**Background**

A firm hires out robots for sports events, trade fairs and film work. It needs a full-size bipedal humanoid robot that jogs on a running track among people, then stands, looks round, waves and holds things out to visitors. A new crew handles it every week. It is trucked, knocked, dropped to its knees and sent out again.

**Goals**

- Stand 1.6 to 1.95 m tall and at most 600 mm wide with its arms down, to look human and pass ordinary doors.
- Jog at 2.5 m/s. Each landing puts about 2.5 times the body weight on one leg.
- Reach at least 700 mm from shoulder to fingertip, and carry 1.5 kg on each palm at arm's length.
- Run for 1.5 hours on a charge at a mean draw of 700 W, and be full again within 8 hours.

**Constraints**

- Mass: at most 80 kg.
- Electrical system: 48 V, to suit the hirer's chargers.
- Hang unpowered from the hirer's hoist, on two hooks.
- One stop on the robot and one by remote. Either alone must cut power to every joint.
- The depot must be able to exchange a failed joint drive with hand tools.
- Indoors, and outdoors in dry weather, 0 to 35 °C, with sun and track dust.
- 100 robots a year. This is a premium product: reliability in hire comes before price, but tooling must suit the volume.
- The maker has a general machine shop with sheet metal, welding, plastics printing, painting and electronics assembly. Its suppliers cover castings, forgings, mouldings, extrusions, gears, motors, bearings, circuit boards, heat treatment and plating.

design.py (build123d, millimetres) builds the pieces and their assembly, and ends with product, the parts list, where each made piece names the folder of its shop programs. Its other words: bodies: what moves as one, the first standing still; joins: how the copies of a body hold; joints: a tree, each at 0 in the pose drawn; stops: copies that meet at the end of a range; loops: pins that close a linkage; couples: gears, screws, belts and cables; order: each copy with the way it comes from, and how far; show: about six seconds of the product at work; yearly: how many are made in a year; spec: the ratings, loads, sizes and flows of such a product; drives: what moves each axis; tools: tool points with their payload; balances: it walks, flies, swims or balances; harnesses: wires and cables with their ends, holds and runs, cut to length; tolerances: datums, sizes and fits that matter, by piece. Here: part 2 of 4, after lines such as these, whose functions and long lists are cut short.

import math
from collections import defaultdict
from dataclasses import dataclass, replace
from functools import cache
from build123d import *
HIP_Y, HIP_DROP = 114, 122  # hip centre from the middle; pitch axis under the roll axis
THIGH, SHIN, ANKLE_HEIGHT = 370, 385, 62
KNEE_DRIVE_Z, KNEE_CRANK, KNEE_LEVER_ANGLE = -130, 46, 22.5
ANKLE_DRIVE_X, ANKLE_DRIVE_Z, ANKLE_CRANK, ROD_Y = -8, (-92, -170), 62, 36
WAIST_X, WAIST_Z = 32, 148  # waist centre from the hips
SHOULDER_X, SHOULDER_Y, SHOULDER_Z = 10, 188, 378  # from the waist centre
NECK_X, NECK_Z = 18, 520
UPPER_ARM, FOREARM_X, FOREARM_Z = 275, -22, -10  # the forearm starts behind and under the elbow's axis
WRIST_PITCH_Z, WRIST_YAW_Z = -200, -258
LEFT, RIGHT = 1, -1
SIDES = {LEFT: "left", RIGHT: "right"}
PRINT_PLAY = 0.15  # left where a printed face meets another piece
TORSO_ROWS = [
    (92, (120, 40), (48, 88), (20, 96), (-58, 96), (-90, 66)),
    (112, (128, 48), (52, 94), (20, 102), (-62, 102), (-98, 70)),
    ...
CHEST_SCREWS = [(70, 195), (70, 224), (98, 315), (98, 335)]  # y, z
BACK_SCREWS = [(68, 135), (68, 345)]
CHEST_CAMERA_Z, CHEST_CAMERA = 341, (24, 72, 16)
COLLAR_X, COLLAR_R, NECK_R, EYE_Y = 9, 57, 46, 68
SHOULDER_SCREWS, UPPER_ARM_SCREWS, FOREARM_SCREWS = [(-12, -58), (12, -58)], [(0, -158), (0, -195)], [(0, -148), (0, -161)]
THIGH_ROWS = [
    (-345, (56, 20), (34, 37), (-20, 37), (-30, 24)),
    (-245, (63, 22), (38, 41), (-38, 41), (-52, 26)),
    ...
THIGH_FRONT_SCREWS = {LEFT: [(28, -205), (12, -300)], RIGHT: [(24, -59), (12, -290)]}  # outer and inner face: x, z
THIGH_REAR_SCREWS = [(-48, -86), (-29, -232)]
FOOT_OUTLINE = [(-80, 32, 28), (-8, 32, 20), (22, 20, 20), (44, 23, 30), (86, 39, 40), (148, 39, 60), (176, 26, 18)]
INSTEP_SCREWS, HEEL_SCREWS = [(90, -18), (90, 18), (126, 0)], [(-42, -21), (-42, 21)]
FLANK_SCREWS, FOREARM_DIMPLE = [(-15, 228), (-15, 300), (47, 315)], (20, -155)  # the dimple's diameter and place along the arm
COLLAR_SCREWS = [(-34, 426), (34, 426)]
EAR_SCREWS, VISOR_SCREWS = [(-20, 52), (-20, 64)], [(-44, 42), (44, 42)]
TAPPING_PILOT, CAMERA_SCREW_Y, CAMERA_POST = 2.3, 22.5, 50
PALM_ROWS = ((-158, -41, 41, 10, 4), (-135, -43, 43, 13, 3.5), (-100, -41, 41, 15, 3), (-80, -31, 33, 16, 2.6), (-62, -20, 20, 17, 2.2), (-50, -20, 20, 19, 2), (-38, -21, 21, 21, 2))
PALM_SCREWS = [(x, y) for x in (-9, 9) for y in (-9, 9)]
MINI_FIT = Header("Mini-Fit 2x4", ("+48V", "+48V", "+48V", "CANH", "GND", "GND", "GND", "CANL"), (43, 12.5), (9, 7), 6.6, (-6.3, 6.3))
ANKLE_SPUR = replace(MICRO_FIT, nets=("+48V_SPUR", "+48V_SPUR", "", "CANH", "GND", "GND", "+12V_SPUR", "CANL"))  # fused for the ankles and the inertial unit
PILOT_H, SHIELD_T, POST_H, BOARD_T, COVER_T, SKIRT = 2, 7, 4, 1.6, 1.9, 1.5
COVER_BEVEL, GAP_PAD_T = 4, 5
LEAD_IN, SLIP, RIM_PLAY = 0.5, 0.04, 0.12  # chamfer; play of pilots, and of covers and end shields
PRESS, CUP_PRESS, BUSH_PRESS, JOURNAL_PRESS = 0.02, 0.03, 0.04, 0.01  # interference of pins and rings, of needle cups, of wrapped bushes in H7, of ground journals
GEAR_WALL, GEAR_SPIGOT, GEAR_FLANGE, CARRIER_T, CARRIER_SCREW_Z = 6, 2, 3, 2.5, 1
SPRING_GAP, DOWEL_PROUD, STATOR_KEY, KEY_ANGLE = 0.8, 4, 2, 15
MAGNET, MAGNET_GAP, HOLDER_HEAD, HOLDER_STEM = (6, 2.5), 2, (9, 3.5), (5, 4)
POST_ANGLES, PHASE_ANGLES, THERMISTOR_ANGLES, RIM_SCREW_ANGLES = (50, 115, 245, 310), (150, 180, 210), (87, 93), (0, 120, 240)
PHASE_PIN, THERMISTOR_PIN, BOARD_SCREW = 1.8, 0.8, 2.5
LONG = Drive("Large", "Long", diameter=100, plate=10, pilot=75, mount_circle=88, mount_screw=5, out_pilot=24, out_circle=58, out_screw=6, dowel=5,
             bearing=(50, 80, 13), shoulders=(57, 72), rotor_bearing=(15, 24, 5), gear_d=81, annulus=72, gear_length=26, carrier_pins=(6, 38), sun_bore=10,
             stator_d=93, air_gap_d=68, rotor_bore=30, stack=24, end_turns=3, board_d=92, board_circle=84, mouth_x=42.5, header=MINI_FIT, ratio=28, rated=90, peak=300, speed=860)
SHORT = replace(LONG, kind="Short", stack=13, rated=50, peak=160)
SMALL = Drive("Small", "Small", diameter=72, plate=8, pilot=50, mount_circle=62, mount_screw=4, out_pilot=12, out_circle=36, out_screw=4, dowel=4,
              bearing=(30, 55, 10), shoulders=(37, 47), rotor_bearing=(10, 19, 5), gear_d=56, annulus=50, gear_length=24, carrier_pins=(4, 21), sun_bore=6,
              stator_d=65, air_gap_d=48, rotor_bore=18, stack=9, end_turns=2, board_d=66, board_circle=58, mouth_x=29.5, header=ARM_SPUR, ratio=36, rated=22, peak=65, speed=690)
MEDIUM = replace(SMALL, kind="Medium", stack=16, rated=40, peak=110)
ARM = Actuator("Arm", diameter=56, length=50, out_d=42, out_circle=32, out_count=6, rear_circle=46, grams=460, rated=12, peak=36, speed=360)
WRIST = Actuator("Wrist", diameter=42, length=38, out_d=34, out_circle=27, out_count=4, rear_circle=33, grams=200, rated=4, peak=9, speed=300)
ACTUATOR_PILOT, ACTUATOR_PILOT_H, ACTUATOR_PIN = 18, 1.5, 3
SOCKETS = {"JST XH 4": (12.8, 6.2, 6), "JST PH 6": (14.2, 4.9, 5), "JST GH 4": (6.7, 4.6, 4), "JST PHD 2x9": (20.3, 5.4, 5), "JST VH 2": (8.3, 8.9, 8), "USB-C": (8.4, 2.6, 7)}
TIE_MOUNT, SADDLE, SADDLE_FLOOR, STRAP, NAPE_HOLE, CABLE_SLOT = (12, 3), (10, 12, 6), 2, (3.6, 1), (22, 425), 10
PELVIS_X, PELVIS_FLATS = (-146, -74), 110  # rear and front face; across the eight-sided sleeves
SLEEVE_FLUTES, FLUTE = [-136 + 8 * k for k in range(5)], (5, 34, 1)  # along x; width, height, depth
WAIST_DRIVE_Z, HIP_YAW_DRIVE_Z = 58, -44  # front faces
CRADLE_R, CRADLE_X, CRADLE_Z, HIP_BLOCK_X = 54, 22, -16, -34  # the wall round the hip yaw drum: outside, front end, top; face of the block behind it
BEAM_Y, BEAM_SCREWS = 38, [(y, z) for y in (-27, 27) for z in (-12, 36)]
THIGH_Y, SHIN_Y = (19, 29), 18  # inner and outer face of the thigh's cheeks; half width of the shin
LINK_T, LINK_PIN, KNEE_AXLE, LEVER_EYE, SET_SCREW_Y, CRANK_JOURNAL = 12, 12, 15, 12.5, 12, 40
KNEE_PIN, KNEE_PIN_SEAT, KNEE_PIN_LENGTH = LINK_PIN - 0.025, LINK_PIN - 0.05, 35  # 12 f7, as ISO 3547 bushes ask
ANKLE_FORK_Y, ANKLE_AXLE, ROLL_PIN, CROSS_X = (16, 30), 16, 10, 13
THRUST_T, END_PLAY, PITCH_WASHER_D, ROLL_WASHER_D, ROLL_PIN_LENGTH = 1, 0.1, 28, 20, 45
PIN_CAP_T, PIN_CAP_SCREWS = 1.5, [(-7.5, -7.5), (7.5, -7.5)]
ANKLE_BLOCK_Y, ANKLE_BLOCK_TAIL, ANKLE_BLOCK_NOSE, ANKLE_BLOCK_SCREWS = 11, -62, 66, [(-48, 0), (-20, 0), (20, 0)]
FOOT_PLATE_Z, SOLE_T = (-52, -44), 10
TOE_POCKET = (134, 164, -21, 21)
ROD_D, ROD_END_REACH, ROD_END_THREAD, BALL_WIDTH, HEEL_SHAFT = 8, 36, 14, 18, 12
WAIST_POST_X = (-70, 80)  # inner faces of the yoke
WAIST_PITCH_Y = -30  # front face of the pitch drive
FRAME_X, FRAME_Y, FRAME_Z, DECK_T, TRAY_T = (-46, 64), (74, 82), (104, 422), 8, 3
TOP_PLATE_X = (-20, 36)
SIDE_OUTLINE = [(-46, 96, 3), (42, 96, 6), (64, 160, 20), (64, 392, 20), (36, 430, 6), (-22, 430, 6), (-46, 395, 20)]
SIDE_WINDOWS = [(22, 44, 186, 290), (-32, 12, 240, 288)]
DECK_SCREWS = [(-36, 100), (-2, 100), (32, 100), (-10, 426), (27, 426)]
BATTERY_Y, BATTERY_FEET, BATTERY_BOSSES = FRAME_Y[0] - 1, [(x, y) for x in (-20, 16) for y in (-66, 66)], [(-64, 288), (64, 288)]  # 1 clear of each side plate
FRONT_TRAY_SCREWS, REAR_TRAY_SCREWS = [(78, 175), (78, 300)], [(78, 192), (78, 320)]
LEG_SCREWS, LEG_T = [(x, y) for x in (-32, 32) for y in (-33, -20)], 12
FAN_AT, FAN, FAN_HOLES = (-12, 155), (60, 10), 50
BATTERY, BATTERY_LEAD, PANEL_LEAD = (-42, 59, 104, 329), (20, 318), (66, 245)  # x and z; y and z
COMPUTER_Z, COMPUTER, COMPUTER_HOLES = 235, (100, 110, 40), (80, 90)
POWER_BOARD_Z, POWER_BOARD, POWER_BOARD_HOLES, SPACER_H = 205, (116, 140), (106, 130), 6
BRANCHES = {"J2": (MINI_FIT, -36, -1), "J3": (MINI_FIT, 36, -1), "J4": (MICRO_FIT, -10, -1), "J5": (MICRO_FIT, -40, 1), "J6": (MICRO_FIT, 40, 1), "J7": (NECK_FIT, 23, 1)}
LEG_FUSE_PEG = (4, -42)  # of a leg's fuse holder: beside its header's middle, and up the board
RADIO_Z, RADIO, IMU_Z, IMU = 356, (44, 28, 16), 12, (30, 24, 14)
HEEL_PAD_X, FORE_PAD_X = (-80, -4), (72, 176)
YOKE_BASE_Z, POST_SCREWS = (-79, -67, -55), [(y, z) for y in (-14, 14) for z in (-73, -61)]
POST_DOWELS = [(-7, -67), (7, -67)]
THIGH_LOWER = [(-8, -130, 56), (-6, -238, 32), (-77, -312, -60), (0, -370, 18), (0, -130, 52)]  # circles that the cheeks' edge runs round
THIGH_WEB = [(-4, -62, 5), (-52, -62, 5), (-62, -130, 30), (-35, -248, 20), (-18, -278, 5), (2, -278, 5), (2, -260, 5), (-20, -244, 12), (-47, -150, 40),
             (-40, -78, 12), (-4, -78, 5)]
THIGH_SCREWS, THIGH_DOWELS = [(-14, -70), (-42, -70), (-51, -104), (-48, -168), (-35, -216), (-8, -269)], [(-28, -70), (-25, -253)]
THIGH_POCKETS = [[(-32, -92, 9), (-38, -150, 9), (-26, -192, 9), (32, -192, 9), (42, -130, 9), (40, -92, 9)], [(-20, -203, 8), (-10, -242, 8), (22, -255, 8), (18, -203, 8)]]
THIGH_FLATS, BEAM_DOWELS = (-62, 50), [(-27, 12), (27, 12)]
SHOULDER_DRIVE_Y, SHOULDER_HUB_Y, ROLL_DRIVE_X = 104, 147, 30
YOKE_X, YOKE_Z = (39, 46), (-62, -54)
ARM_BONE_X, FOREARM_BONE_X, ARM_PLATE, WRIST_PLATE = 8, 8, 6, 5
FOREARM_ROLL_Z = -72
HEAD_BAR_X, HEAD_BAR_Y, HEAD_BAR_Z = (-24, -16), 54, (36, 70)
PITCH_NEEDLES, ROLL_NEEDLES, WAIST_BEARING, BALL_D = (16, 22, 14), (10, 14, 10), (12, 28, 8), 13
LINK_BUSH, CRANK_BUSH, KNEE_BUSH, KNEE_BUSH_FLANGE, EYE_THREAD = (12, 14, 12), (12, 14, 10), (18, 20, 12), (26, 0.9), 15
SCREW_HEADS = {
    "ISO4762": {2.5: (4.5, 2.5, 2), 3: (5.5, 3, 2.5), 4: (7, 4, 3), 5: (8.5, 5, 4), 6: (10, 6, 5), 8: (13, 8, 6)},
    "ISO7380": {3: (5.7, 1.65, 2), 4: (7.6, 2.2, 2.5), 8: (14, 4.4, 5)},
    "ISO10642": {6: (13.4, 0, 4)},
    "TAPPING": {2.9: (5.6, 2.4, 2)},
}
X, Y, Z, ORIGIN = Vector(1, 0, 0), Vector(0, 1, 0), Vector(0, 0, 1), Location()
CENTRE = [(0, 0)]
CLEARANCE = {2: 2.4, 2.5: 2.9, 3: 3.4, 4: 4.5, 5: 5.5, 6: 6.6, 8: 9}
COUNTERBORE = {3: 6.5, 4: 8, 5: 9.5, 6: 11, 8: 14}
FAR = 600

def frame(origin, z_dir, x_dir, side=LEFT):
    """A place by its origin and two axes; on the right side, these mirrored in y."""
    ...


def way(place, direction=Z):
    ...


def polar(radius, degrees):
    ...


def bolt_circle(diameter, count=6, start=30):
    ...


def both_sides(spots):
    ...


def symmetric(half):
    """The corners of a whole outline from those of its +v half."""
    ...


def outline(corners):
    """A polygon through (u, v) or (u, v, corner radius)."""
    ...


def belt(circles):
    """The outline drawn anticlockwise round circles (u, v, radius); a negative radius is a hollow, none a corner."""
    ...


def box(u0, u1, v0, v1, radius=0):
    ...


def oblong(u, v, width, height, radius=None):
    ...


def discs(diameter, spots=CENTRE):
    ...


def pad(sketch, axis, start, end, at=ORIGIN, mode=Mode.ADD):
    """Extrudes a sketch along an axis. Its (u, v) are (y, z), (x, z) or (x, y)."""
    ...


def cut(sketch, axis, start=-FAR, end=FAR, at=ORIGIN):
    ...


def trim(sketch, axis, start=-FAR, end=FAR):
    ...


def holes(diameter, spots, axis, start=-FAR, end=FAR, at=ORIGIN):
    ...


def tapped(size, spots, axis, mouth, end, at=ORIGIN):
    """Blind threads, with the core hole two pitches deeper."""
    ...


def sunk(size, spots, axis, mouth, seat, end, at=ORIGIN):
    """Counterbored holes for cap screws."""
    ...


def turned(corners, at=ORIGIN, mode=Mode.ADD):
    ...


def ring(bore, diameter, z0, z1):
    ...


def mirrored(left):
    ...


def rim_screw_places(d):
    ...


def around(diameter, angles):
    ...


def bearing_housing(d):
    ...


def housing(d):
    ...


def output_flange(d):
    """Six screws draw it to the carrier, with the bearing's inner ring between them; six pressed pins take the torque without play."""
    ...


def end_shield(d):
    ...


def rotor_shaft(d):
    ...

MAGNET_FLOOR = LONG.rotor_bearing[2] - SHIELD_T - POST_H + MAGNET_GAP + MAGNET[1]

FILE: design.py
HOLDER_SECTION = [(0, HOLDER_STEM[1]), (HOLDER_STEM[0] - SLIP, HOLDER_STEM[1], 0.3), (HOLDER_STEM[0] - SLIP, 0), (HOLDER_HEAD[0], 0), (HOLDER_HEAD[0], -HOLDER_HEAD[1], 0.3),
                  (MAGNET[0] + 0.1, -HOLDER_HEAD[1]), (MAGNET[0] + 0.1, MAGNET_FLOOR), (0, MAGNET_FLOOR)]


def make_magnet_holder():
    """Keeps the magnet clear of the steel shaft, whose end is z = 0: 95 mT reach the angle sensor and 24 the turn counter."""
    with BuildPart() as part:
        turned(HOLDER_SECTION)
    return part.part


def cover_section(d):
    bore = d.diameter - 2 * SKIRT
    return [(bore, d.shield_z, 0.3), (d.diameter, d.shield_z, LEAD_IN), (d.diameter, d.rear_z, COVER_BEVEL), (0, d.rear_z), (0, d.rear_z + COVER_T), (bore, d.rear_z + COVER_T, COVER_BEVEL - 1)]


def drive_cover(d):
    width, height = d.header.window
    with BuildPart() as part:
        turned(cover_section(d))
        cut(box(-width / 2, width / 2, d.rear_z + COVER_T + 0.3, d.rear_z + COVER_T + height + 0.5, 2.5), "x", 0, FAR)
        for x, y in d.mouths:
            cut(oblong(y, d.rear_z, d.header.latch[0], height, 0), "x", x - d.header.latch[1], FAR)  # the plug's latch rises and is pressed here
        for place in rim_screw_places(d):
            holes(CLEARANCE[3], CENTRE, "z", 0, -5, place)
    return part.part


def driver_board(d, outlet):
    """The bare board; its underside faces the motor. outlet: its second header."""
    with BuildPart() as part:
        pad(discs(d.board_d), "z", 0, BOARD_T)
        for hole, circle, angles in ((2.7, d.board_circle, POST_ANGLES), (PHASE_PIN + 0.2, d.coil_circle, PHASE_ANGLES), (THERMISTOR_PIN + 0.2, d.coil_circle, THERMISTOR_ANGLES)):
            holes(hole, around(circle, [-a for a in angles]), "z")
        holes(3, [(x - header.peg_back, y + peg) for (x, y), header in zip(d.mouths, (d.header, outlet)) for peg in header.pegs], "z")
    return part.part


def make_long_housing():
    return housing(LONG)


def make_short_housing():
    return housing(SHORT)


def make_small_housing():
    return housing(SMALL)


def make_medium_housing():
    return housing(MEDIUM)


def make_large_bearing_housing():
    return bearing_housing(LONG)


def make_small_bearing_housing():
    return bearing_housing(SMALL)


def make_long_rotor_shaft():
    return rotor_shaft(LONG)


def make_short_rotor_shaft():
    return rotor_shaft(SHORT)


def make_small_rotor_shaft():
    return rotor_shaft(SMALL)


def make_medium_rotor_shaft():
    return rotor_shaft(MEDIUM)


def make_large_output_flange():
    return output_flange(LONG)


def make_small_output_flange():
    return output_flange(SMALL)


def make_large_end_shield():
    return end_shield(LONG)


def make_small_end_shield():
    return end_shield(SMALL)


def make_large_drive_cover():
    return drive_cover(LONG)


def make_small_drive_cover():
    return drive_cover(SMALL)


def make_large_driver_board():
    return driver_board(LONG, LONG.header)


def make_spur_driver_board():
    return driver_board(LONG, ANKLE_SPUR)


def make_small_driver_board():
    return driver_board(SMALL, SMALL.header)


def drive_seat(d, at):
    """In a link: the pilot bore and sunk screws for a drive's housing."""
    holes(d.pilot, CENTRE, "z", 0, d.plate, at)
    turned([(0, 0), (d.pilot + 2 * LEAD_IN, 0), (d.pilot, LEAD_IN), (0, LEAD_IN)], at, Mode.SUBTRACT)
    sunk(d.mount_screw, bolt_circle(d.mount_circle), "z", d.plate, d.plate - d.mount_screw - 0.2, 0, at)


def output_seat(d, at, thickness, grip, pilot_depth=None):
    """In a link: pilot bore, screw holes and dowel hole for a drive's output flange."""
    at = at * Pos(0, 0, d.face_z)
    holes(d.out_pilot, CENTRE, "z", 0, pilot_depth or thickness, at)
    turned([(0, 0), (d.out_pilot + 2 * LEAD_IN, 0), (d.out_pilot, LEAD_IN), (0, LEAD_IN)], at, Mode.SUBTRACT)
    holes(CLEARANCE[d.out_screw], bolt_circle(d.out_circle), "z", 0, grip, at)
    if grip < thickness:
        holes(COUNTERBORE[d.out_screw], bolt_circle(d.out_circle), "z", grip, thickness, at)
    holes(d.dowel + PRESS, [(-d.out_circle / 2, 0)], "z", 0, thickness if thickness <= 12 else 6, at)


def actuator_seat(a, at, thickness):
    """In a link: pilot bore and screw holes for an actuator's output."""
    holes(ACTUATOR_PILOT, CENTRE, "z", 0, thickness, at)
    holes(CLEARANCE[3], bolt_circle(a.out_circle, a.out_count, 180 / a.out_count), "z", 0, thickness, at)


def behind(a, at):
    return at * Pos(0, 0, -a.length) * Rot(180, 0, 0)


def actuator_back(a, at, thickness, cable=True):
    """In a link: screw and pin holes for an actuator's rear face, and the way to its rear socket."""
    holes(ACTUATOR_PIN + PRESS, bolt_circle(a.rear_circle, 2, 90), "z", 0, thickness, behind(a, at))
    holes(CLEARANCE[3], bolt_circle(a.rear_circle, 4, 45), "z", 0, thickness, behind(a, at))
    if cable:
        holes(ACTUATOR_PILOT, CENTRE, "z", 0, thickness, behind(a, at))


# ---------------------------------------------------------------- drive pieces that are bought
def bearing_ring(sizes, outer):
    bore, outside, width = sizes
    race = (bore + outside) / 2 if bore > 20 else bore + (outside - bore) / 3
    return ring(race + 0.1, outside, 0, width) if outer else ring(bore, race - 0.1, 0, width)


def wave_spring(d):
    return ring(d.rotor_bearing[1] - 3.5, d.rotor_bearing[1] - 0.2, 0, SPRING_GAP + 0.2)


def thermal_pad(d):
    """Leads the transistors' heat from the board into the end shield. The sheet is a quarter thicker than the posts are high, and is drawn as the board squeezes it."""
    with BuildPart() as part:
        pad(oblong(-round(d.coil_circle / 3), 0, round(d.coil_circle / 9), round(d.coil_circle * 0.64), 0), "z", 0, POST_H)
    return part.part


def gear_circles(d):
    sun = round(d.annulus / (math.sqrt(d.ratio) - 1))
    return sun, (d.annulus - sun) / 2


def gear_case(d):
    """Its flange lies between the two housings, and its spigot presses the output bearing's outer ring. Three pins take its torque."""
    rear, back, flange, seat = d.gear_z - d.gear_length, d.stator_z + 1, d.gear_z - GEAR_SPIGOT, d.rotor_bearing[1] + SLIP
    spigot, body, boss = d.bearing[1] - SLIP, d.gear_d - SLIP, d.rotor_bearing[1] + 6
    with BuildPart() as part:
        turned([(d.annulus, d.gear_z), (spigot, d.gear_z, 0.3), (spigot, flange), (d.diameter, flange), (d.diameter, d.housing_z), (body, d.housing_z), (body, back, LEAD_IN), (boss, back),
                (boss, rear), (seat, rear, 0.3), (seat, rear + d.rotor_bearing[2]), (seat - 3, rear + d.rotor_bearing[2]), (seat - 3, rear + GEAR_WALL), (d.annulus, rear + GEAR_WALL)])
        holes(CLEARANCE[d.case_screw], bolt_circle(d.mount_circle, start=0), "z")
        pad(discs(d.dowel, bolt_circle(d.mount_circle, 3, KEY_ANGLE)), "z", flange, flange + d.dowel + 1)
    return part.part


def gear_carrier(d):
    (sun, planet), (pin, circle) = gear_circles(d), d.carrier_pins
    top, bottom, axles = d.gear_z - CARRIER_T, d.gear_z - d.gear_length + GEAR_WALL + 0.5, bolt_circle(sun + planet, 3)
    middle = bottom + (top - bottom) * 0.3
    with BuildPart() as part:
        turned([(0, d.hub_z), (d.bearing[0], d.hub_z, LEAD_IN), (d.bearing[0], d.gear_z), (d.shoulders[0], d.gear_z), (d.shoulders[0], top), (0, top)])
        holes(d.out_screw, bolt_circle(circle, start=0), "z")
        holes(circle - 2 * d.out_screw - 2, CENTRE, "z", d.gear_z, d.hub_z)
        pad(discs(sun - 1), "z", d.gear_z - 6.5, top)
        pad(discs(pin, bolt_circle(circle)), "z", d.hub_z, d.hub_z + pin + 1)
        pad(discs(planet - 0.4, axles), "z", middle + 0.5, top - 0.3)
        pad(discs(planet / 3, axles), "z", bottom, top)
        pad(discs(planet - 0.4, axles), "z", bottom, middle - 0.5)
    return part.part


def gear_sun(d):
    with BuildPart() as part:
        pad(discs(gear_circles(d)[0]), "z", d.gear_z - d.gear_length + GEAR_WALL, d.gear_z - 7)
        cut(discs(d.sun_bore) & box(-20, d.sun_bore / 2 - 1 + SLIP / 2, -20, 20), "z")
    return part.part


def stator(d):
    """Twelve coils on a stack with a keyway, and soft copper pins for the three phases and the thermistor."""
    rear, tip, depth = d.shield_z + 1, d.board_z - BOARD_T - 1, (d.stator_d - d.air_gap_d) / 2 - 3
    with BuildPart() as part:
        pad(discs(d.stator_d - SLIP) - discs(d.air_gap_d + 0.5), "z", rear + d.end_turns, d.stator_z - d.end_turns)
        cut(Rot(0, 0, KEY_ANGLE) * oblong(d.stator_d / 2, 0, 3 * STATOR_KEY + 0.4, STATOR_KEY + 0.05, 0), "z")
        pad(Sketch([Rot(0, 0, 30 * k) * oblong(d.coil_circle / 2, 0, depth, d.air_gap_d / 4, 0) for k in range(12)]), "z", rear, d.stator_z)
        pad(discs(PHASE_PIN, around(d.coil_circle, PHASE_ANGLES)), "z", tip, rear)
        pad(discs(THERMISTOR_PIN, around(d.coil_circle, THERMISTOR_ANGLES)), "z", tip, rear)
    return part.part


def rotor(d):
    with BuildPart() as part:
        pad(discs(d.air_gap_d - 0.5) - discs(d.rotor_bore), "z", d.shield_z + 1 + d.end_turns, d.stator_z - d.end_turns)
        holes((d.air_gap_d - d.rotor_bore) / 4, bolt_circle((d.air_gap_d + d.rotor_bore) / 2 - 3), "z")
    return part.part


def socket(kind, mouth):
    width, height, depth = SOCKETS[kind]
    cut(oblong(0, 0, width, height, 0), "z", -depth, 1, mouth)


def actuator_sockets(a):
    return {"output": frame(Z * ACTUATOR_PILOT_H, Z, Y), "rear": frame(-Z * a.length, -Z, Y), "side": frame((a.diameter / 2, 0, -a.length / 2), X, Y)}


def actuator_case(a):
    with BuildPart() as part:
        turned([(a.out_d + 0.1, -1), (a.diameter, -1, 1), (a.diameter, -a.length, 1), (0, -a.length), (0, -10.1), (a.out_d + 0.1, -10.1)])
        holes(3, bolt_circle(a.rear_circle, 4, 45), "z", -a.length, 8 - a.length)
        pad(discs(ACTUATOR_PIN, bolt_circle(a.rear_circle, 2, 90)), "z", -a.length - ACTUATOR_PIN, -a.length)
        socket("JST XH 4", actuator_sockets(a)["rear"])
        socket("JST XH 4", actuator_sockets(a)["side"])
    return part.part


def actuator_output(a):
    with BuildPart() as part:
        turned([(0, ACTUATOR_PILOT_H), (ACTUATOR_PILOT - SLIP, ACTUATOR_PILOT_H, LEAD_IN), (ACTUATOR_PILOT - SLIP, 0), (a.out_d, 0), (a.out_d, -10), (0, -10)])
        holes(3, bolt_circle(a.out_circle, a.out_count, 180 / a.out_count), "z", 0, -8)
        socket("JST XH 4", actuator_sockets(a)["output"])
    return part.part


# ---------------------------------------------------------------- where the drives sit in their links: origin, output's way, sockets' way
SEATS = {
    "waist yaw": ((WAIST_X, 0, WAIST_DRIVE_Z), Z, X),
    "waist roll": ((WAIST_POST_X[0] - SMALL.plate, 0, 0), X, Z),
    "waist pitch": ((0, WAIST_PITCH_Y, 0), -Y, -X),
    "hip roll": ((PELVIS_X[1] - LONG.plate, HIP_Y, 0), X, Z),
    "hip yaw": ((0, 0, HIP_YAW_DRIVE_Z), -Z, Y),
    "hip pitch": ((0, LONG.face_z - THIGH_Y[0], -HIP_DROP), -Y, -X),
    "knee": ((0, THIGH_Y[1], KNEE_DRIVE_Z), -Y, -X - Z),
    "upper ankle": ((ANKLE_DRIVE_X, SMALL.plate - SHIN_Y, ANKLE_DRIVE_Z[0]), -Y, X),
    "lower ankle": ((ANKLE_DRIVE_X, SHIN_Y - SMALL.plate, ANKLE_DRIVE_Z[1]), Y, X),
    "shoulder pitch": ((SHOULDER_X, SHOULDER_DRIVE_Y, SHOULDER_Z), Y, -X),
    "shoulder roll": ((ROLL_DRIVE_X, 0, 0), X, Vector(0, *polar(1, 150))),
    "arm yaw": ((0, 0, YOKE_Z[0]), Z, Y),
    "elbow": ((0, -ARM.length / 2, 0), -Y, way(Rot(0, 30, 0), -Z)),
    "forearm roll": ((0, 0, FOREARM_ROLL_Z), Z, Y),
    "wrist pitch": ((0, -WRIST.length / 2, 0), -Y, -X),
    "wrist yaw": ((-WRIST.length / 2, 0, 0), -X, -Z),
    "neck yaw": ((0, 0, FRAME_Z[1] + DECK_T - NECK_Z), -Z, X),
    "neck pitch": ((0, -WRIST.length / 2, 0), -Y, Z),
}
# The same in the driven links; the dowel lies opposite the last way
OUTPUTS = {
    "waist yaw": ((0, 0, WAIST_DRIVE_Z - WAIST_Z), Z, X),
    "waist roll": SEATS["waist roll"],
    "waist pitch": SEATS["waist pitch"],
    "hip roll": ((PELVIS_X[1] - LONG.plate, 0, 0), X, Z),
    "hip yaw": ((0, 0, HIP_YAW_DRIVE_Z), -Z, Y),
    "hip pitch": ((0, LONG.face_z - THIGH_Y[0], 0), -Y, Z),
    "shoulder pitch": ((0, SHOULDER_DRIVE_Y - SHOULDER_Y, 0), Y, X),
    "shoulder roll": ((ROLL_DRIVE_X, 0, 0), X, Z),
}
SEAT, OUTPUT = ({name: frame(*row) for name, row in table.items()} for table in (SEATS, OUTPUTS))
GRIP = {"waist yaw": 5.8, "waist roll": 10, "waist pitch": 12, "hip roll": 8, "hip yaw": 8, "hip pitch": 4, "knee": 5.6, "ankle": 3.8, "shoulder pitch": 34, "shoulder roll": 3.8}
# Holds of the leads that flex, on the left: piece, foot, way out of the face, way of the lead. On metal they are screwed on, on covers printed
NAPE = [(x, z) for z, *_, (x, _) in TORSO_ROWS[-2:]]
SADDLES = {
    "nose": ("Waist base", (71, 22, -67), Y, X - Z * 0.4),
    "yoke": ("Waist base", (-61, 22, -67), Y, -X - Z * 0.4),
    "sleeve top": ("Pelvis", (-120, HIP_Y - 12, PELVIS_FLATS / 2), Z, -X),
    "sleeve side": ("Pelvis", Vector(-112, HIP_Y, 0) + (0, *polar(PELVIS_FLATS / 2, 45)), Y + Z, X),
    "hip": ("Hip roll bracket", (-62, 44, -22), Y, -Z),
    "thigh high": ("Thigh cheek", (-8, THIGH_Y[1], -214), Y, -Z),
    "thigh low": ("Thigh cheek", (-8, THIGH_Y[1], -349), Y, -Z),
    "thigh cover": ("Thigh cover rear", (-55, THIGH_ROWS[-1][2][1], -62), Y, -Z - X * 0.3),
    "nape": ("Back shell", ((NAPE[0][0] + NAPE[1][0]) / 2, NAPE_HOLE[0] + 30, (NAPE[0][1] + NAPE[1][1]) / 2), (NAPE[0][1] - NAPE[1][1], 0, NAPE[1][0] - NAPE[0][0]), Y),
}


def saddle_places(piece):
    return [frame(*row, side) for name, (on, *row) in SADDLES.items() if on == piece for side in ([LEFT] if name.startswith(("nose", "thigh")) else SIDES)]


def saddle_holes(piece):
    for place in saddle_places(piece):
        tapped(3, CENTRE, "z", 0, -SADDLE[2], place)


def tie_bridge(at=ORIGIN, root=0):
    length, width, height = SADDLE
    pad(oblong(0, 0, length, width, 2), "z", -root, height, at)
    cut(box(-2.2, 2.2, height - 3.2, height - 1.4), "y", -width / 2, width / 2, at)


def make_pelvis():
    rear, front = PELVIS_X
    flat = PELVIS_FLATS / 2
    corner, low, high = flat * math.tan(math.radians(22.5)), -30, 50
    outer = [(HIP_Y - corner, -flat, 4), (HIP_Y + corner, -flat, 4), (HIP_Y + flat, -corner, 4), (HIP_Y + flat, corner, 4), (HIP_Y + corner, flat, 4), (HIP_Y - corner, flat, 4)]
    half = [(HIP_Y - corner - flat - low, low, 12), *outer, (HIP_Y - corner - flat + high, high, 12)]
    sleeve = [*outer, (HIP_Y - flat, corner, 4), (HIP_Y - flat, -corner, 4)]
    with BuildPart() as part:
        pad(outline([*half, *[(-y, z, r) for y, z, r in reversed(half)]]), "x", front - 30, front)
        for side in SIDES:
            pad(outline([(side * y, z, r) for y, z, r in sleeve]), "x", rear, front - 30)
            seat = frame(*SEATS["hip roll"], side)
            holes(LONG.diameter + 0.6, CENTRE, "z", -FAR, 0, seat)
            drive_seat(LONG, seat)
            cut(Sketch([oblong(x, 0, *FLUTE[:2]) for x in SLEEVE_FLUTES]), "y", side * (HIP_Y + flat - FLUTE[2]), side * FAR)
        cut(box(-52, 52, low + 7, high - 5, 9), "x", rear, front - 12)
        holes(CLEARANCE[8], BEAM_SCREWS, "x")
        holes(LONG.dowel + PRESS, BEAM_DOWELS, "x")
        holes(3, [(0, IMU_Z + z) for z in (-IMU[0] / 2 - 4, IMU[0] / 2 + 4)], "x")
        for place in saddle_places("Pelvis"):
            holes(3, CENTRE, "z", 0, -8, place)
    return part.part


def make_pelvis_beam():
    root, top, end = PELVIS_X[1], WAIST_DRIVE_Z + SHORT.plate, WAIST_X - SHORT.diameter / 2 - 2
    with BuildPart() as part:
        pad(belt([(WAIST_X, 0, 52), (end - 12, BEAM_Y + 30, -30), (root, BEAM_Y, 0), (root, -BEAM_Y, 0), (end - 12, -BEAM_Y - 30, -30)]), "z", WAIST_DRIVE_Z, top)
        pad(outline([(root, -22), (root + 24, -22, 6), (end - 12, 30, 10), (end - 12, WAIST_DRIVE_Z), (root, WAIST_DRIVE_Z)]), "y", -BEAM_Y, BEAM_Y)
        cut(box(-16, 16, -40, WAIST_DRIVE_Z - 8, 9), "x")  # leaves two ribs
        drive_seat(SHORT, SEAT["waist yaw"])
        tapped(8, BEAM_SCREWS, "x", root, root + 16)
        holes(LONG.dowel - PRESS, BEAM_DOWELS, "x", root, root + 8)
    return part.part


def make_hip_roll_bracket():
    """Serves both hips. A cradle round the yaw drum takes the leg's moments from the shelf into the block: 110 MPa at 300 N m and 2.5 g."""
    back, floor = PELVIS_X[1] + 1, HIP_YAW_DRIVE_Z - SHORT.plate
    with BuildPart() as part:
        pad(outline([(-44, floor), (44, floor), (44, 44, 44), (-44, 44, 44)]), "x", back, HIP_BLOCK_X)
        pad(belt([(0, 0, CRADLE_R), (-14, 25, 32), (-52, 60, -16), (back, 44, 0), (back, -44, 0), (-52, -60, -16), (-14, -25, 32)]), "z", floor, CRADLE_Z)
        cut(box(CRADLE_X, FAR, -FAR, FAR), "z", HIP_YAW_DRIVE_Z, FAR)
        cut(box(SHORT.diameter / 2 + 0.5, FAR, -FAR, FAR), "z")  # room for the raised thigh
        holes(SHORT.diameter + 0.6, CENTRE, "z", HIP_YAW_DRIVE_Z, FAR)
        holes(SHORT.diameter + 5, CENTRE, "z", CRADLE_Z, FAR)
        drive_seat(SHORT, SEAT["hip yaw"])
        output_seat(LONG, OUTPUT["hip roll"], 40, GRIP["hip roll"])
        holes(42, CENTRE, "x", back + GRIP["hip roll"], HIP_BLOCK_X)
        saddle_holes("Hip roll bracket")
    return part.part


def make_hip_pitch_bracket():
    top, half = HIP_YAW_DRIVE_Z - SHORT.face_z, THIGH_Y[0] - 1
    under = top - GRIP["hip yaw"]
    with BuildPart() as part:
        pad(outline(symmetric([(36, half + 2, 0), (22, 35, 10), (-22, 35, 10), (-36, half + 2, 0)])), "z", under, top)
        pad(belt([(0, -HIP_DROP, 54), (51, under - 1, -15), (36, under, 0), (-36, under, 0), (-51, under - 1, -15)]), "y", -half, half)
        holes(LONG.diameter + 0.6, CENTRE, "z", -FAR, 0, SEAT["hip pitch"])
        drive_seat(LONG, SEAT["hip pitch"])
        at = OUTPUT["hip yaw"] * Pos(0, 0, SHORT.face_z)
        turned([(0, 0), (SHORT.out_pilot + 2 * LEAD_IN, 0), (SHORT.out_pilot, LEAD_IN), (SHORT.out_pilot, 3), (0, 3)], at, Mode.SUBTRACT)
        sunk(SHORT.out_screw, bolt_circle(SHORT.out_circle), "z", FAR, GRIP["hip yaw"], 0, at)  # on through the sleeve, for the driver
        holes(SHORT.dowel + PRESS, [(-SHORT.out_circle / 2, 0)], "z", 0, GRIP["hip yaw"], at)
    return part.part


@cache
def make_thigh_frame_left():
    """The inner cheek, with the web that carries the outer one."""
    inner, outer = THIGH_Y
    with BuildPart() as part:
        pad(belt([(0, 0, 40), *THIGH_LOWER, (77, -52, -40)]), "y", -outer, -inner)
        trim(box(*THIGH_FLATS, -FAR, FAR), "y")  # flats for the vise
        pad(outline(THIGH_WEB), "y", -inner, inner)
        for pocket in THIGH_POCKETS:
            cut(outline(pocket) - discs(28, [(0, KNEE_DRIVE_Z)]), "y", -outer, -inner - 3)
        output_seat(LONG, OUTPUT["hip pitch"], outer - inner, GRIP["hip pitch"])
        holes(CRANK_BUSH[1], [(0, KNEE_DRIVE_Z)], "y")  # H7 seat for an ISO 3547 bush
        holes(KNEE_AXLE, [(0, -THIGH)], "y")
        tapped(5, THIGH_SCREWS, "y", inner, inner - 13)
        holes(LONG.dowel - PRESS, THIGH_DOWELS, "y", inner, inner - 8)
        holes(3, THIGH_FRONT_SCREWS[RIGHT], "y")
        tapped(3, THIGH_REAR_SCREWS, "y", -outer, 8 - outer)
    return part.part


@cache
def make_thigh_cheek_left():
    inner, outer = THIGH_Y
    with BuildPart() as part:
        pad(belt([(10, -70, 10), (-44, -70, 10), *THIGH_LOWER]), "y", inner, outer)
        cut(outline(THIGH_POCKETS[1]), "y", inner, outer - 3)
        drive_seat(LONG, SEAT["knee"])
        holes(KNEE_AXLE, [(0, -THIGH)], "y")
        sunk(5, THIGH_SCREWS, "y", outer, outer - 5.2, inner)
        holes(LONG.dowel + PRESS, THIGH_DOWELS, "y")
        holes(3, THIGH_FRONT_SCREWS[LEFT] + THIGH_REAR_SCREWS + [(place.position.X, place.position.Z) for place in saddle_places("Thigh cheek")], "y")
    return part.part


def make_thigh_frame_right():
    return mirrored(make_thigh_frame_left())


def make_thigh_cheek_right():
    return mirrored(make_thigh_cheek_left())


@cache
def make_knee_crank_left():
    """In its drive's frame, with the arm along x. The fork is bridged on the side away from the link; a journal carries its far ear in the thigh frame."""
    near, width = LONG.face_z, 2 * SHIN_Y
    cheek, (x, y) = (width - LINK_T - 0.4) / 2, bolt_circle(LONG.out_circle)[0]
    with BuildPart() as part:
        pad(belt([(0, 0, 36), (KNEE_CRANK, 0, 11), (KNEE_CRANK + 1, 18, 5)]), "z", near, near + cheek)
        pad(belt([(0, 0, 13), (x, -y, -6), (KNEE_CRANK, 0, 11), (KNEE_CRANK + 1, 18, 5), (KNEE_CRANK - 9, 18, 5), (x, y, -6)]), "z", near + cheek, near + width)
        cut(box(-20, 70, -20, 14), "z", near + cheek, near + width - cheek)
        holes(KNEE_PIN_SEAT, [(0, 0), (KNEE_CRANK, 0)], "z")
        output_seat(LONG, ORIGIN, cheek, GRIP["knee"], PILOT_H + 1)
    return part.part


def make_knee_crank_right():
    return mirrored(make_knee_crank_left())


def make_knee_link():
    length, eye, half, blend = THIGH + KNEE_DRIVE_Z, LEVER_EYE, 8, 30
    with BuildPart() as part:
        pad(belt([(0, 0, eye), (22, -half - blend, -blend), (length - 22, -half - blend, -blend), (length, 0, eye), (length - 22, half + blend, -blend), (22, half + blend, -blend)]),
            "z", -LINK_T / 2, LINK_T / 2)
        holes(LINK_BUSH[1], [(0, 0), (length, 0)], "z")  # H7 seats for ISO 3547 bushes
    return part.part


@cache
def make_shin_left():
    sleeve, lever = SMALL.diameter / 2 + 3.5, polar(KNEE_CRANK, 90 - KNEE_LEVER_ANGLE)
    upper, lower = ((ANKLE_DRIVE_X, z, sleeve) for z in ANKLE_DRIVE_Z)
    gap, wide = ANKLE_FORK_Y
    front_view = [(wide, -420, 0), (wide, -335, 30), (SHIN_Y, -300, 30), (SHIN_Y, 70, 0)]
    with BuildPart() as part:
        pad(belt([(*lever, LEVER_EYE), (0, 0, 19), (-37, -32, -20), upper, lower, (-114, -275, -100), (0, -SHIN, 15), (214, -290, -200), lower, upper]), "y", -wide, wide)
        trim(outline([*front_view, *[(-y, z, r) for y, z, r in reversed(front_view)]]), "x")
        cut(box(-gap, gap, -440, 48 - SHIN, 9), "x")
        cut(box(-LINK_T / 2 - 0.2, LINK_T / 2 + 0.2, -18, 90, 6), "x")
        cut(oblong(-1, -256, 14, 76), "y")
        for name in ("upper ankle", "lower ankle"):
            holes(SMALL.diameter + 0.6, CENTRE, "z", -FAR, 0, SEAT[name])
            drive_seat(SMALL, SEAT[name])
        holes(KNEE_BUSH[1], CENTRE, "y")  # H7 seat for ISO 3547 bushes
        holes(KNEE_PIN_SEAT, [lever], "y")
        for diameter, start in ((4, 0), (6, LEVER_EYE - 1)):  # a set screw keeps the link's pin
            holes(diameter, [(SET_SCREW_Y, lever[1])], "x", lever[0] + start, FAR)
        holes(PITCH_NEEDLES[1] - CUP_PRESS, [(0, -SHIN)], "y")  # seats for HK1614
    return part.part


def make_shin_right():
    return mirrored(make_shin_left())


KNEE_AXLE_SECTION = [(0, -3), (24, -3, 1), (24, 0), (KNEE_AXLE - PRESS, 0), (KNEE_AXLE - PRESS, 2 * THIGH_Y[1] - 0.5, LEAD_IN), (0, 2 * THIGH_Y[1] - 0.5)]
KNEE_CAP_SECTION = [(CLEARANCE[8], 0), (24, 0), (24, 3, 1), (CLEARANCE[8], 3)]
KNEE_SPACER_SECTION = [(KNEE_AXLE, -THIGH_Y[0]), (KNEE_BUSH[0] - 0.03, -THIGH_Y[0], 0.3), (KNEE_BUSH[0] - 0.03, THIGH_Y[0], 0.3), (KNEE_AXLE, THIGH_Y[0])]
ANKLE_AXLE_END, ANKLE_CAP_T, ANKLE_CAP_THREAD = ANKLE_FORK_Y[1] + 0.3, 3, (4, 9)
ANKLE_AXLE_SECTION = [(0, -ANKLE_AXLE_END), (ANKLE_AXLE, -ANKLE_AXLE_END, LEAD_IN), (ANKLE_AXLE, ANKLE_AXLE_END, LEAD_IN), (0, ANKLE_AXLE_END)]
ANKLE_CAP_SECTION = [(CLEARANCE[4], 0), (27, 0), (27, ANKLE_CAP_T, 1), (CLEARANCE[4], ANKLE_CAP_T)]
LUG_X = CROSS_X + THRUST_T + END_PLAY
HEEL_SHAFT_END = ROD_Y - BALL_WIDTH / 2
HEEL_SHAFT_SECTION = [(0, -HEEL_SHAFT_END), (HEEL_SHAFT + PRESS, -HEEL_SHAFT_END, LEAD_IN), (HEEL_SHAFT + PRESS, HEEL_SHAFT_END, LEAD_IN), (0, HEEL_SHAFT_END)]


def make_knee_axle():
    end = KNEE_AXLE_SECTION[-1][1]
    with BuildPart() as part:
        turned(KNEE_AXLE_SECTION)
        tapped(8, CENTRE, "z", end, end - 16)
    return part.part


def ground_pin(length):
    with BuildPart() as part:
        turned([(0, 0), (KNEE_PIN, 0, LEAD_IN), (KNEE_PIN, length, LEAD_IN), (0, length)])
    return part.part


def make_knee_pin():
    return ground_pin(KNEE_PIN_LENGTH)


def make_crank_journal():
    return ground_pin(CRANK_JOURNAL)


def make_knee_cap():
    with BuildPart() as part:
        turned(KNEE_CAP_SECTION)
    return part.part


def make_knee_spacer():
    """The axle clamps it between the cheeks, and the shin's bushes run on it."""
    with BuildPart() as part:
        turned(KNEE_SPACER_SECTION)
    return part.part


def make_ankle_crank():
    thickness = ROD_Y - BALL_WIDTH / 2 - SHIN_Y - 1
    with BuildPart() as part:
        pad(belt([(0, 0, 24), (42, -51, -40), (ANKLE_CRANK, 0, 9), (42, 51, -40)]), "z", SMALL.face_z, SMALL.face_z + thickness)
        output_seat(SMALL, ORIGIN, thickness, GRIP["ankle"])
        holes(6, [(ANKLE_CRANK, 0)], "z")
    return part.part


def ankle_rod(centres):
    """Threaded M8 at both ends; z counts from the lower ball."""
    spare = ROD_END_REACH - ROD_END_THREAD
    with BuildPart() as part:
        turned([(0, spare), (ROD_D, spare, LEAD_IN), (ROD_D, centres - spare, LEAD_IN), (0, centres - spare)])
    return part.part


def make_upper_ankle_rod():
    return ankle_rod(SHIN + ANKLE_DRIVE_Z[0])


def make_lower_ankle_rod():
    return ankle_rod(SHIN + ANKLE_DRIVE_Z[1])


def make_ankle_cross():
    half = ANKLE_FORK_Y[0] - THRUST_T - END_PLAY
    with BuildPart() as part:
        pad(box(-CROSS_X, CROSS_X, -11, 11, 4), "y", -half, half)
        holes(ANKLE_AXLE + PRESS, CENTRE, "y")
        holes(ROLL_PIN - PRESS, CENTRE, "x")
    return part.part


def make_ankle_axle():
    with BuildPart() as part:
        turned(ANKLE_AXLE_SECTION)
        holes(ROLL_PIN + 0.2, CENTRE, "x")  # the roll pin passes through and locks it
        for side in SIDES:
            tapped(ANKLE_CAP_THREAD[0], CENTRE, "z", side * ANKLE_AXLE_END, side * (ANKLE_AXLE_END - ANKLE_CAP_THREAD[1]))
    return part.part


def make_ankle_cap():
    """Turns with the axle, and shields the needle cup's seal."""
    with BuildPart() as part:
        turned(ANKLE_CAP_SECTION)
    return part.part


def make_ankle_block():
    floor, lug, end = FOOT_PLATE_Z[1], LUG_X, LUG_X + ROLL_NEEDLES[2]
    back = -end - 3  # the rear lug is blind: it shuts out grit and stops the pin
    profile = [(ANKLE_BLOCK_TAIL, floor), (ANKLE_BLOCK_NOSE, floor), (ANKLE_BLOCK_NOSE, floor + 10, 3), (end, floor + 19, 6), (end, 11), (lug, 11), (lug, -26, 6), (-lug, -26, 6),
               (-lug, 11), (back, 11), (back, -18, 6), (-46, -18, 6), (-ANKLE_CRANK + 9, 10, 8), (-ANKLE_CRANK - 12, 10, 8)]
    with BuildPart() as part:
        pad(outline(profile), "y", -ANKLE_BLOCK_Y, ANKLE_BLOCK_Y)
        for side in SIDES:
            cut(outline([(side * 4, 12), (side * 12, 4), (side * 12, 12)]), "x", back, end)  # bevels clear the fork
        holes(ROLL_NEEDLES[1] - CUP_PRESS, CENTRE, "x", -end - 1, end)  # seats for HK1010
        tapped(3, PIN_CAP_SCREWS, "x", end, end - 6)
        holes(HEEL_SHAFT - PRESS, [(-ANKLE_CRANK, 0)], "y")
        tapped(6, ANKLE_BLOCK_SCREWS, "z", floor, floor + 14)
    return part.part


def make_pin_cap():
    """Shuts the front lug and keeps the roll pin in."""
    with BuildPart() as part:
        pad(outline(across([(ANKLE_BLOCK_Y, -11, 2), (ANKLE_BLOCK_Y, 5, 2), (5, 11, 2)])), "z", 0, PIN_CAP_T)
        holes(CLEARANCE[3], PIN_CAP_SCREWS, "z")
    return part.part


def make_heel_shaft():
    with BuildPart() as part:
        turned(HEEL_SHAFT_SECTION)
        for side in SIDES:
            tapped(6, CENTRE, "z", side * HEEL_SHAFT_END, side * (HEEL_SHAFT_END - 10))
    return part.part


def make_foot_plate():
    under, top = FOOT_PLATE_Z
    with BuildPart() as part:
        pad(outline(symmetric(FOOT_OUTLINE[::-1])), "z", under, top)
        for x, y in ANKLE_BLOCK_SCREWS:
            turned([(0, under), (13.6, under), (CLEARANCE[6], under + 3.5), (CLEARANCE[6], top), (0, top)], Pos(x, y), Mode.SUBTRACT)  # ISO 10642 M6
        sunk(3, INSTEP_SCREWS + HEEL_SCREWS, "z", under, under + 4, top)
        cut(box(*TOE_POCKET, 9), "z", under + 3, top)
    return part.part


def sole_pad(span):
    with BuildPart() as part:
        pad(outline(symmetric(FOOT_OUTLINE[::-1])) & box(*span, -50, 50), "z", 0, SOLE_T)
    return part.part


def make_heel_pad():
    return sole_pad(HEEL_PAD_X)


def make_forefoot_pad():
    return sole_pad(FORE_PAD_X)

# ---------------------------------------------------------------- waist, about its centre
def make_waist_base():
    (rear, front), (under, top, ends) = WAIST_POST_X, YOKE_BASE_Z
    with BuildPart() as part:
        pad(belt([(front, 22, 0), (46, 42, -20), (0, 0, 38), (-46, 42, -20), (rear, 22, 0), (rear, -22, 0), (-46, -42, -20), (0, 0, 38), (46, -42, -20), (front, -22, 0)]), "z", under, ends)
        cut(box(rear + 18, front - 18, -50, 50), "z", top, ends)
        output_seat(SHORT, OUTPUT["waist yaw"], top - under, GRIP["waist yaw"])
        for face, inward in ((rear, 1), (front, -1)):
            tapped(5, POST_SCREWS, "x", face, face + inward * 10)
            holes(SMALL.dowel - PRESS, POST_DOWELS, "x", face, face + inward * 8)
        saddle_holes("Waist base")
    return part.part


def make_waist_rear_post():
    with BuildPart() as part:
        pad(belt([(0, 0, 38), (-22, YOKE_BASE_Z[0], 0), (22, YOKE_BASE_Z[0], 0)]), "x", WAIST_POST_X[0] - SMALL.plate, WAIST_POST_X[0])
        drive_seat(SMALL, SEAT["waist roll"])
        holes(CLEARANCE[5], POST_SCREWS, "x")
        holes(SMALL.dowel + PRESS, POST_DOWELS, "x")
    return part.part


def make_waist_front_post():
    face = WAIST_POST_X[1]
    with BuildPart() as part:
        pad(belt([(0, 0, 20), (-22, YOKE_BASE_Z[0], 0), (22, YOKE_BASE_Z[0], 0)]), "x", face, face + LEG_T)
        holes(WAIST_BEARING[1] - PRESS, CENTRE, "x", face, face + WAIST_BEARING[2])  # seat for 6001
        holes(WAIST_BEARING[1] - 4, CENTRE, "x")
        cut(oblong(0, -35, 24, 30, 7), "x", face + 4, FAR)
        holes(CLEARANCE[5], POST_SCREWS, "x")
        holes(SMALL.dowel + PRESS, POST_DOWELS, "x")
    return part.part


def make_waist_gimbal():
    rear, front, face = WAIST_POST_X[0] + 1, WAIST_POST_X[1] - 0.5, WAIST_PITCH_Y - LONG.plate
    with BuildPart() as part:
        pad(belt([(0, 0, 52), (rear, 24, 0), (rear, -24, 0), (0, 0, 52), (front, -16, 0), (front, 16, 0)]), "y", face, WAIST_PITCH_Y)
        pad(outline([(WAIST_PITCH_Y, -24), (24, -24, 20), (24, 24, 20), (WAIST_PITCH_Y, 24)]), "x", rear, rear + GRIP["waist roll"])
        pad(outline([(WAIST_PITCH_Y, -16), (16, -16, 14), (16, 16, 14), (WAIST_PITCH_Y, 16)]), "x", front - 20, front)
        drive_seat(LONG, SEAT["waist pitch"])
        output_seat(SMALL, OUTPUT["waist roll"], GRIP["waist roll"], GRIP["waist roll"])
        holes(LINK_PIN - PRESS, CENTRE, "x", 0, front)
    return part.part


def make_torso_leg():
    inner, top = WAIST_PITCH_Y - LONG.face_z, FRAME_Z[0] - DECK_T
    with BuildPart() as part:
        pad(belt([(0, 0, 46), (40, top - LEG_T, 0), (40, top, 0), (-40, top, 0), (-40, top - LEG_T, 0)]), "y", inner - LEG_T, inner)
        pad(box(-40, 40, top - LEG_T, top), "y", inner, -12)
        output_seat(LONG, OUTPUT["waist pitch"], LEG_T, GRIP["waist pitch"])
        holes(CLEARANCE[6], LEG_SCREWS, "z", top - LEG_T, top)
    return part.part


# ---------------------------------------------------------------- torso frame
def grid(u, v, width, height):
    return [(u + i * width / 2, v + k * height / 2) for i in (-1, 1) for k in (-1, 1)]


def make_torso_base():
    top = FRAME_Z[0]
    with BuildPart() as part:
        pad(outline(symmetric([(62, 56, 6), (44, FRAME_Y[0], 6), (FRAME_X[0], FRAME_Y[0], 3)])), "z", top - DECK_T, top)
        cut(box(-30, 40, 0, 52, 10), "z")
        holes(6, LEG_SCREWS, "z")
        holes(CLEARANCE[5], BATTERY_FEET, "z")
        for side in SIDES:
            tapped(4, DECK_SCREWS[:3], "y", side * FRAME_Y[0], side * (FRAME_Y[0] - 10))
    return part.part


def make_torso_top():
    with BuildPart() as part:
        pad(box(*TOP_PLATE_X, -FRAME_Y[0], FRAME_Y[0], 3), "z", FRAME_Z[1], FRAME_Z[1] + DECK_T)
        actuator_seat(WRIST, Pos(NECK_X, 0, NECK_Z) * SEAT["neck yaw"], DECK_T)
        tapped(3, COLLAR_SCREWS, "x", TOP_PLATE_X[0], TOP_PLATE_X[0] + 8)
        tapped(3, COLLAR_SCREWS, "x", TOP_PLATE_X[1], TOP_PLATE_X[1] - 8)
        for side in SIDES:
            holes(6, [(COLLAR_X, side * EYE_Y)], "z")
            tapped(4, DECK_SCREWS[3:], "y", side * FRAME_Y[0], side * (FRAME_Y[0] - 10))
    return part.part


@cache
def make_torso_side_left():
    inner, outer = FRAME_Y
    with BuildPart() as part:
        pad(outline(SIDE_OUTLINE), "y", inner, outer)
        pad(discs(SMALL.diameter + 9), "z", outer - SHOULDER_DRIVE_Y, SMALL.plate, SEAT["shoulder pitch"])
        holes(SMALL.diameter + 0.6, CENTRE, "z", -FAR, 0, SEAT["shoulder pitch"])
        drive_seat(SMALL, SEAT["shoulder pitch"])
        for window in SIDE_WINDOWS:
            cut(box(*window, 9), "y")
        holes(FAN[0] - 4, [FAN_AT], "y")
        holes(3, grid(*FAN_AT, FAN_HOLES, FAN_HOLES) + FLANK_SCREWS, "y")
        holes(CLEARANCE[4], DECK_SCREWS, "y")
        tapped(4, FRONT_TRAY_SCREWS, "x", FRAME_X[1], FRAME_X[1] - 9)
        tapped(4, REAR_TRAY_SCREWS, "x", FRAME_X[0], FRAME_X[0] + 9)
    return part.part


def make_torso_side_right():
    return mirrored(make_torso_side_left())


def across(half):
    """The corners of a whole outline from those of its +u half."""
    return [*half, *[(-u, v, r) for u, v, r in reversed(half)]]


def make_front_tray():
    """Flat; x across the torso, y up."""
    with BuildPart() as part:
        pad(outline(across([(85, 166, 5), (85, 306, 3), (103, 306, 4), (103, 350, 4)])), "z", 0, TRAY_T)
        cut(oblong(0, COMPUTER_Z, 56, 70, 8), "z")
        holes(CLEARANCE[4], both_sides(FRONT_TRAY_SCREWS) + grid(0, COMPUTER_Z, *COMPUTER_HOLES), "z")
        holes(CLEARANCE[3], both_sides([(CAMERA_SCREW_Y, CHEST_CAMERA_Z)]), "z")
        holes(3, both_sides(CHEST_SCREWS), "z")
    return part.part


def make_rear_tray():
    with BuildPart() as part:
        pad(outline(across([(85, 126, 5), (85, 354, 5), (28, 354, 3), (28, 374, 4)])), "z", 0, TRAY_T)
        cut(oblong(0, POWER_BOARD_Z, 80, 100, 8), "z")
        cut(oblong(-BATTERY_LEAD[0], BATTERY_LEAD[1], 28, 20, 5), "z")
        holes(16, both_sides([PANEL_LEAD]), "z")
        holes(CLEARANCE[5], BATTERY_BOSSES, "z")
        holes(CLEARANCE[4], both_sides(REAR_TRAY_SCREWS), "z")
        holes(CLEARANCE[3], both_sides([(15, RADIO_Z)]), "z")
        holes(3, both_sides(BACK_SCREWS) + grid(0, POWER_BOARD_Z, *POWER_BOARD_HOLES), "z")
    return part.part


def make_power_board():
    with BuildPart() as part:
        pad(oblong(0, 0, *POWER_BOARD, 0), "z", 0, BOARD_T)
        holes(3.2, grid(0, 0, *POWER_BOARD_HOLES), "z")
        holes(3, [(x + peg, edge * (POWER_BOARD[1] / 2 - header.peg_back)) for header, x, edge in BRANCHES.values() for peg in header.pegs], "z")
        holes(2.4, [(x + LEG_FUSE_PEG[0], LEG_FUSE_PEG[1]) for header, x, _ in BRANCHES.values() if header is MINI_FIT], "z")
    return part.part


# ---------------------------------------------------------------- arms and neck
def make_shoulder_bracket():
    root, end, front = SHOULDER_DRIVE_Y + SMALL.face_z - SHOULDER_Y, SHOULDER_HUB_Y - SHOULDER_Y, ROLL_DRIVE_X + SMALL.plate
    with BuildPart() as part:
        pad(belt([(0, 0, 26), (ROLL_DRIVE_X, -16, 0), (front, -16, 0), (front, 16, 0), (ROLL_DRIVE_X, 16, 0)]), "y", root, end)
        pad(belt([(0, 0, 37), (end, 16, 0), (end, -16, 0)]), "x", ROLL_DRIVE_X, front)
        drive_seat(SMALL, SEAT["shoulder roll"])
        output_seat(SMALL, OUTPUT["shoulder pitch"], end - root, GRIP["shoulder pitch"])
    return part.part


def make_shoulder_yoke():
    under, top = YOKE_Z
    with BuildPart() as part:
        pad(belt([(0, 0, 24), (-21, top, 0), (21, top, 0)]), "x", *YOKE_X)
        pad(box(-YOKE_X[1], YOKE_X[1], -21, 21), "z", under, top)
        output_seat(SMALL, OUTPUT["shoulder roll"], YOKE_X[1] - YOKE_X[0], GRIP["shoulder roll"])
        actuator_seat(ARM, SEAT["arm yaw"], top - under)
        for side in SIDES:
            tapped(3, SHOULDER_SCREWS, "x", side * YOKE_X[1], side * (YOKE_X[1] - 8))
    return part.part


def make_upper_arm_bone():
    top, blade = YOKE_Z[0] - ARM.length, -ARM.length / 2
    front_view = [(-28, top, 0), (-28, top - ARM_PLATE, 0), (-23, -150, 12), (-10, -170, 12), (-10, -195, 12), (blade - ARM_PLATE, -222, 12), (blade - ARM_PLATE, -300, 0), (blade, -300, 0),
                  (blade, -238, 12), (8, -200, 12), (8, -170, 12), (23, -150, 12), (28, top - ARM_PLATE, 0), (28, top, 0)]
    with BuildPart() as part:
        pad(outline(front_view), "x", -30, 30)
        trim(belt([(ARM_BONE_X, top, 0), (-ARM_BONE_X, top, 0), (-ARM_BONE_X - 20, -243, -20), (0, -UPPER_ARM, 21), (ARM_BONE_X + 20, -243, -20)]), "y")
        pad(discs(ARM.diameter), "z", top - ARM_PLATE, top)
        cut(discs(2 * ARM.diameter) - discs(ARM.diameter), "z", top - 20, top)
        cut(box(-16, 16, -148, top - ARM_PLATE, 6), "x")
        actuator_back(ARM, SEAT["arm yaw"], ARM_PLATE)
        actuator_seat(ARM, Pos(0, 0, -UPPER_ARM) * SEAT["elbow"], ARM_PLATE)
        holes(3, UPPER_ARM_SCREWS, "x")
    return part.part


@cache
def make_elbow_bracket_left():
    inner, top = ARM.length / 2, FOREARM_Z + FOREARM_ROLL_Z + ARM_PLATE
    outer, foot = inner + ARM_PLATE, Pos(FOREARM_X, 0, FOREARM_Z)
    with BuildPart() as part:
        pad(belt([(0, 0, 30), (FOREARM_X - 20, top, 0), (FOREARM_X + 20, top, 0), (FOREARM_X + 50, top + 8, -30)]), "y", inner, outer)
        pad(outline([(-20, -20, 14), (20, -20, 14), (20, outer), (-20, outer)]), "z", FOREARM_ROLL_Z, FOREARM_ROLL_Z + ARM_PLATE, foot)
        holes(22, CENTRE, "y", outer - 1, outer)
        actuator_back(ARM, SEAT["elbow"], ARM_PLATE, cable=False)
        actuator_seat(WRIST, foot * SEAT["forearm roll"], ARM_PLATE)
    return part.part


def make_elbow_bracket_right():
    return mirrored(make_elbow_bracket_left())


def make_forearm_bone():
    top, blade = FOREARM_ROLL_Z - WRIST.length, -WRIST.length / 2
    front_view = [(-22, top, 0), (-22, top - WRIST_PLATE, 0), (-19, -169, 7), (blade - WRIST_PLATE, -176, 7), (blade - WRIST_PLATE, -220, 0), (blade, -220, 0),
                  (blade, -176, 6), (8, -166, 8), (20, -142, 8), (22, top - WRIST_PLATE, 0), (22, top, 0)]
    with BuildPart() as part:
        pad(outline(front_view), "x", -30, 30)
        trim(belt([(FOREARM_BONE_X, top, 0), (-FOREARM_BONE_X, top, 0), (-FOREARM_BONE_X - 12, -170, -12), (0, WRIST_PITCH_Z, 18), (FOREARM_BONE_X + 12, -170, -12)]), "y")
        pad(discs(WRIST.diameter + 2), "z", top - WRIST_PLATE, top)
        cut(discs(2 * WRIST.diameter) - discs(WRIST.diameter + 2), "z", top - 36, top)
        cut(box(-15.5, 15.5, -141, top - WRIST_PLATE, 6), "x")
        actuator_back(WRIST, SEAT["forearm roll"], WRIST_PLATE)
        actuator_seat(WRIST, Pos(0, 0, WRIST_PITCH_Z) * SEAT["wrist pitch"], WRIST_PLATE)
        holes(3, FOREARM_SCREWS, "x")
    return part.part


def make_wrist_link():
    inner, span = WRIST.length / 2, WRIST_YAW_Z - WRIST_PITCH_Z
    outer, top, under = inner + WRIST_PLATE, span / 2 + 3, span / 2 - 3
    with BuildPart() as part:
        pad(box(-outer, 18, -18, outer), "z", under, top)
        pad(belt([(0, 0, 21), (-outer, top, 0), (18, top, 0)]), "y", inner, outer)
        pad(belt([(0, span, 18), (outer, under, 0), (-18, under, 0)]), "x", -outer, -inner)
        actuator_back(WRIST, SEAT["wrist pitch"], WRIST_PLATE, cable=False)
        actuator_seat(WRIST, Pos(0, 0, span) * SEAT["wrist yaw"], WRIST_PLATE)
    return part.part


def make_hand_bracket():
    inner, under = WRIST.length / 2, PALM_ROWS[-1][0]
    outer, top = inner + WRIST_PLATE, under + 4
    with BuildPart() as part:
        pad(belt([(0, 0, 21), (-20, top, 0), (20, top, 0)]), "x", inner, outer)
        pad(outline([(-20, -20, 18), (outer, -20), (outer, 20), (-20, 20, 18)]), "z", under, top)
        actuator_back(WRIST, SEAT["wrist yaw"], WRIST_PLATE, cable=False)
        holes(CLEARANCE[3], PALM_SCREWS, "z")
    return part.part


def make_neck_bracket():
    inner, under = -WRIST.length / 2, SEATS["neck yaw"][0][2] + WRIST.length
    outer, top = inner - WRIST_PLATE, under + WRIST_PLATE
    with BuildPart() as part:
        pad(belt([(0, 0, 18), (-20, top, 0), (20, top, 0)]), "y", outer, inner)
        pad(outline([(-20, outer), (20, outer), (20, 20, 14), (-20, 20, 14)]), "z", under, top)
        actuator_back(WRIST, SEAT["neck yaw"], WRIST_PLATE)
        actuator_seat(WRIST, SEAT["neck pitch"], WRIST_PLATE)
    return part.part


def make_head_frame():
    inner, end = WRIST.length / 2, HEAD_BAR_Y - PRINT_PLAY
    with BuildPart() as part:
        pad(belt([(0, 0, 21), (HEAD_BAR_X[1] + 10, HEAD_BAR_Z[1], 0), (HEAD_BAR_X[0], HEAD_BAR_Z[1], 0), (HEAD_BAR_X[0], HEAD_BAR_Z[0], 0)]), "y", inner, inner + WRIST_PLATE)
        pad(box(*HEAD_BAR_X, *HEAD_BAR_Z), "y", -end, end)
        actuator_back(WRIST, SEAT["neck pitch"], WRIST_PLATE, cable=False)
        holes(CLEARANCE[3], VISOR_SCREWS, "x")
        for side in SIDES:
            tapped(3, EAR_SCREWS, "y", side * end, side * (end - 8))
    return part.part


# ---------------------------------------------------------------- standard parts and bought units
def screw(standard, size, length):
    head, height, key = SCREW_HEADS[standard][size]
    crown = {"ISO4762": [(size, 0), (head, 0), (head, height), (0, height)],
             "ISO10642": [(size, (size - head) / 2), (head, 0), (0, 0)]}.get(standard, [(size, 0), (head, 0), (head, height / 4), (head * 0.55, height), (0, height)])
    with BuildPart() as part:
        turned([(0, -length), (size, -length), *crown])
        cut(outline([polar(key / math.sqrt(3), 60 * k) for k in range(6)]), "z", crown[-1][1] - size * 0.4, FAR)
    return part.part


def set_screw(size, length):
    with BuildPart() as part:
        turned([(0, -length), (size, -length, 0.7), (size, 0), (0, 0)])
        cut(outline([polar(size / 2 / math.sqrt(3), 60 * k) for k in range(6)]), "z", -size / 2, FAR)
    return part.part
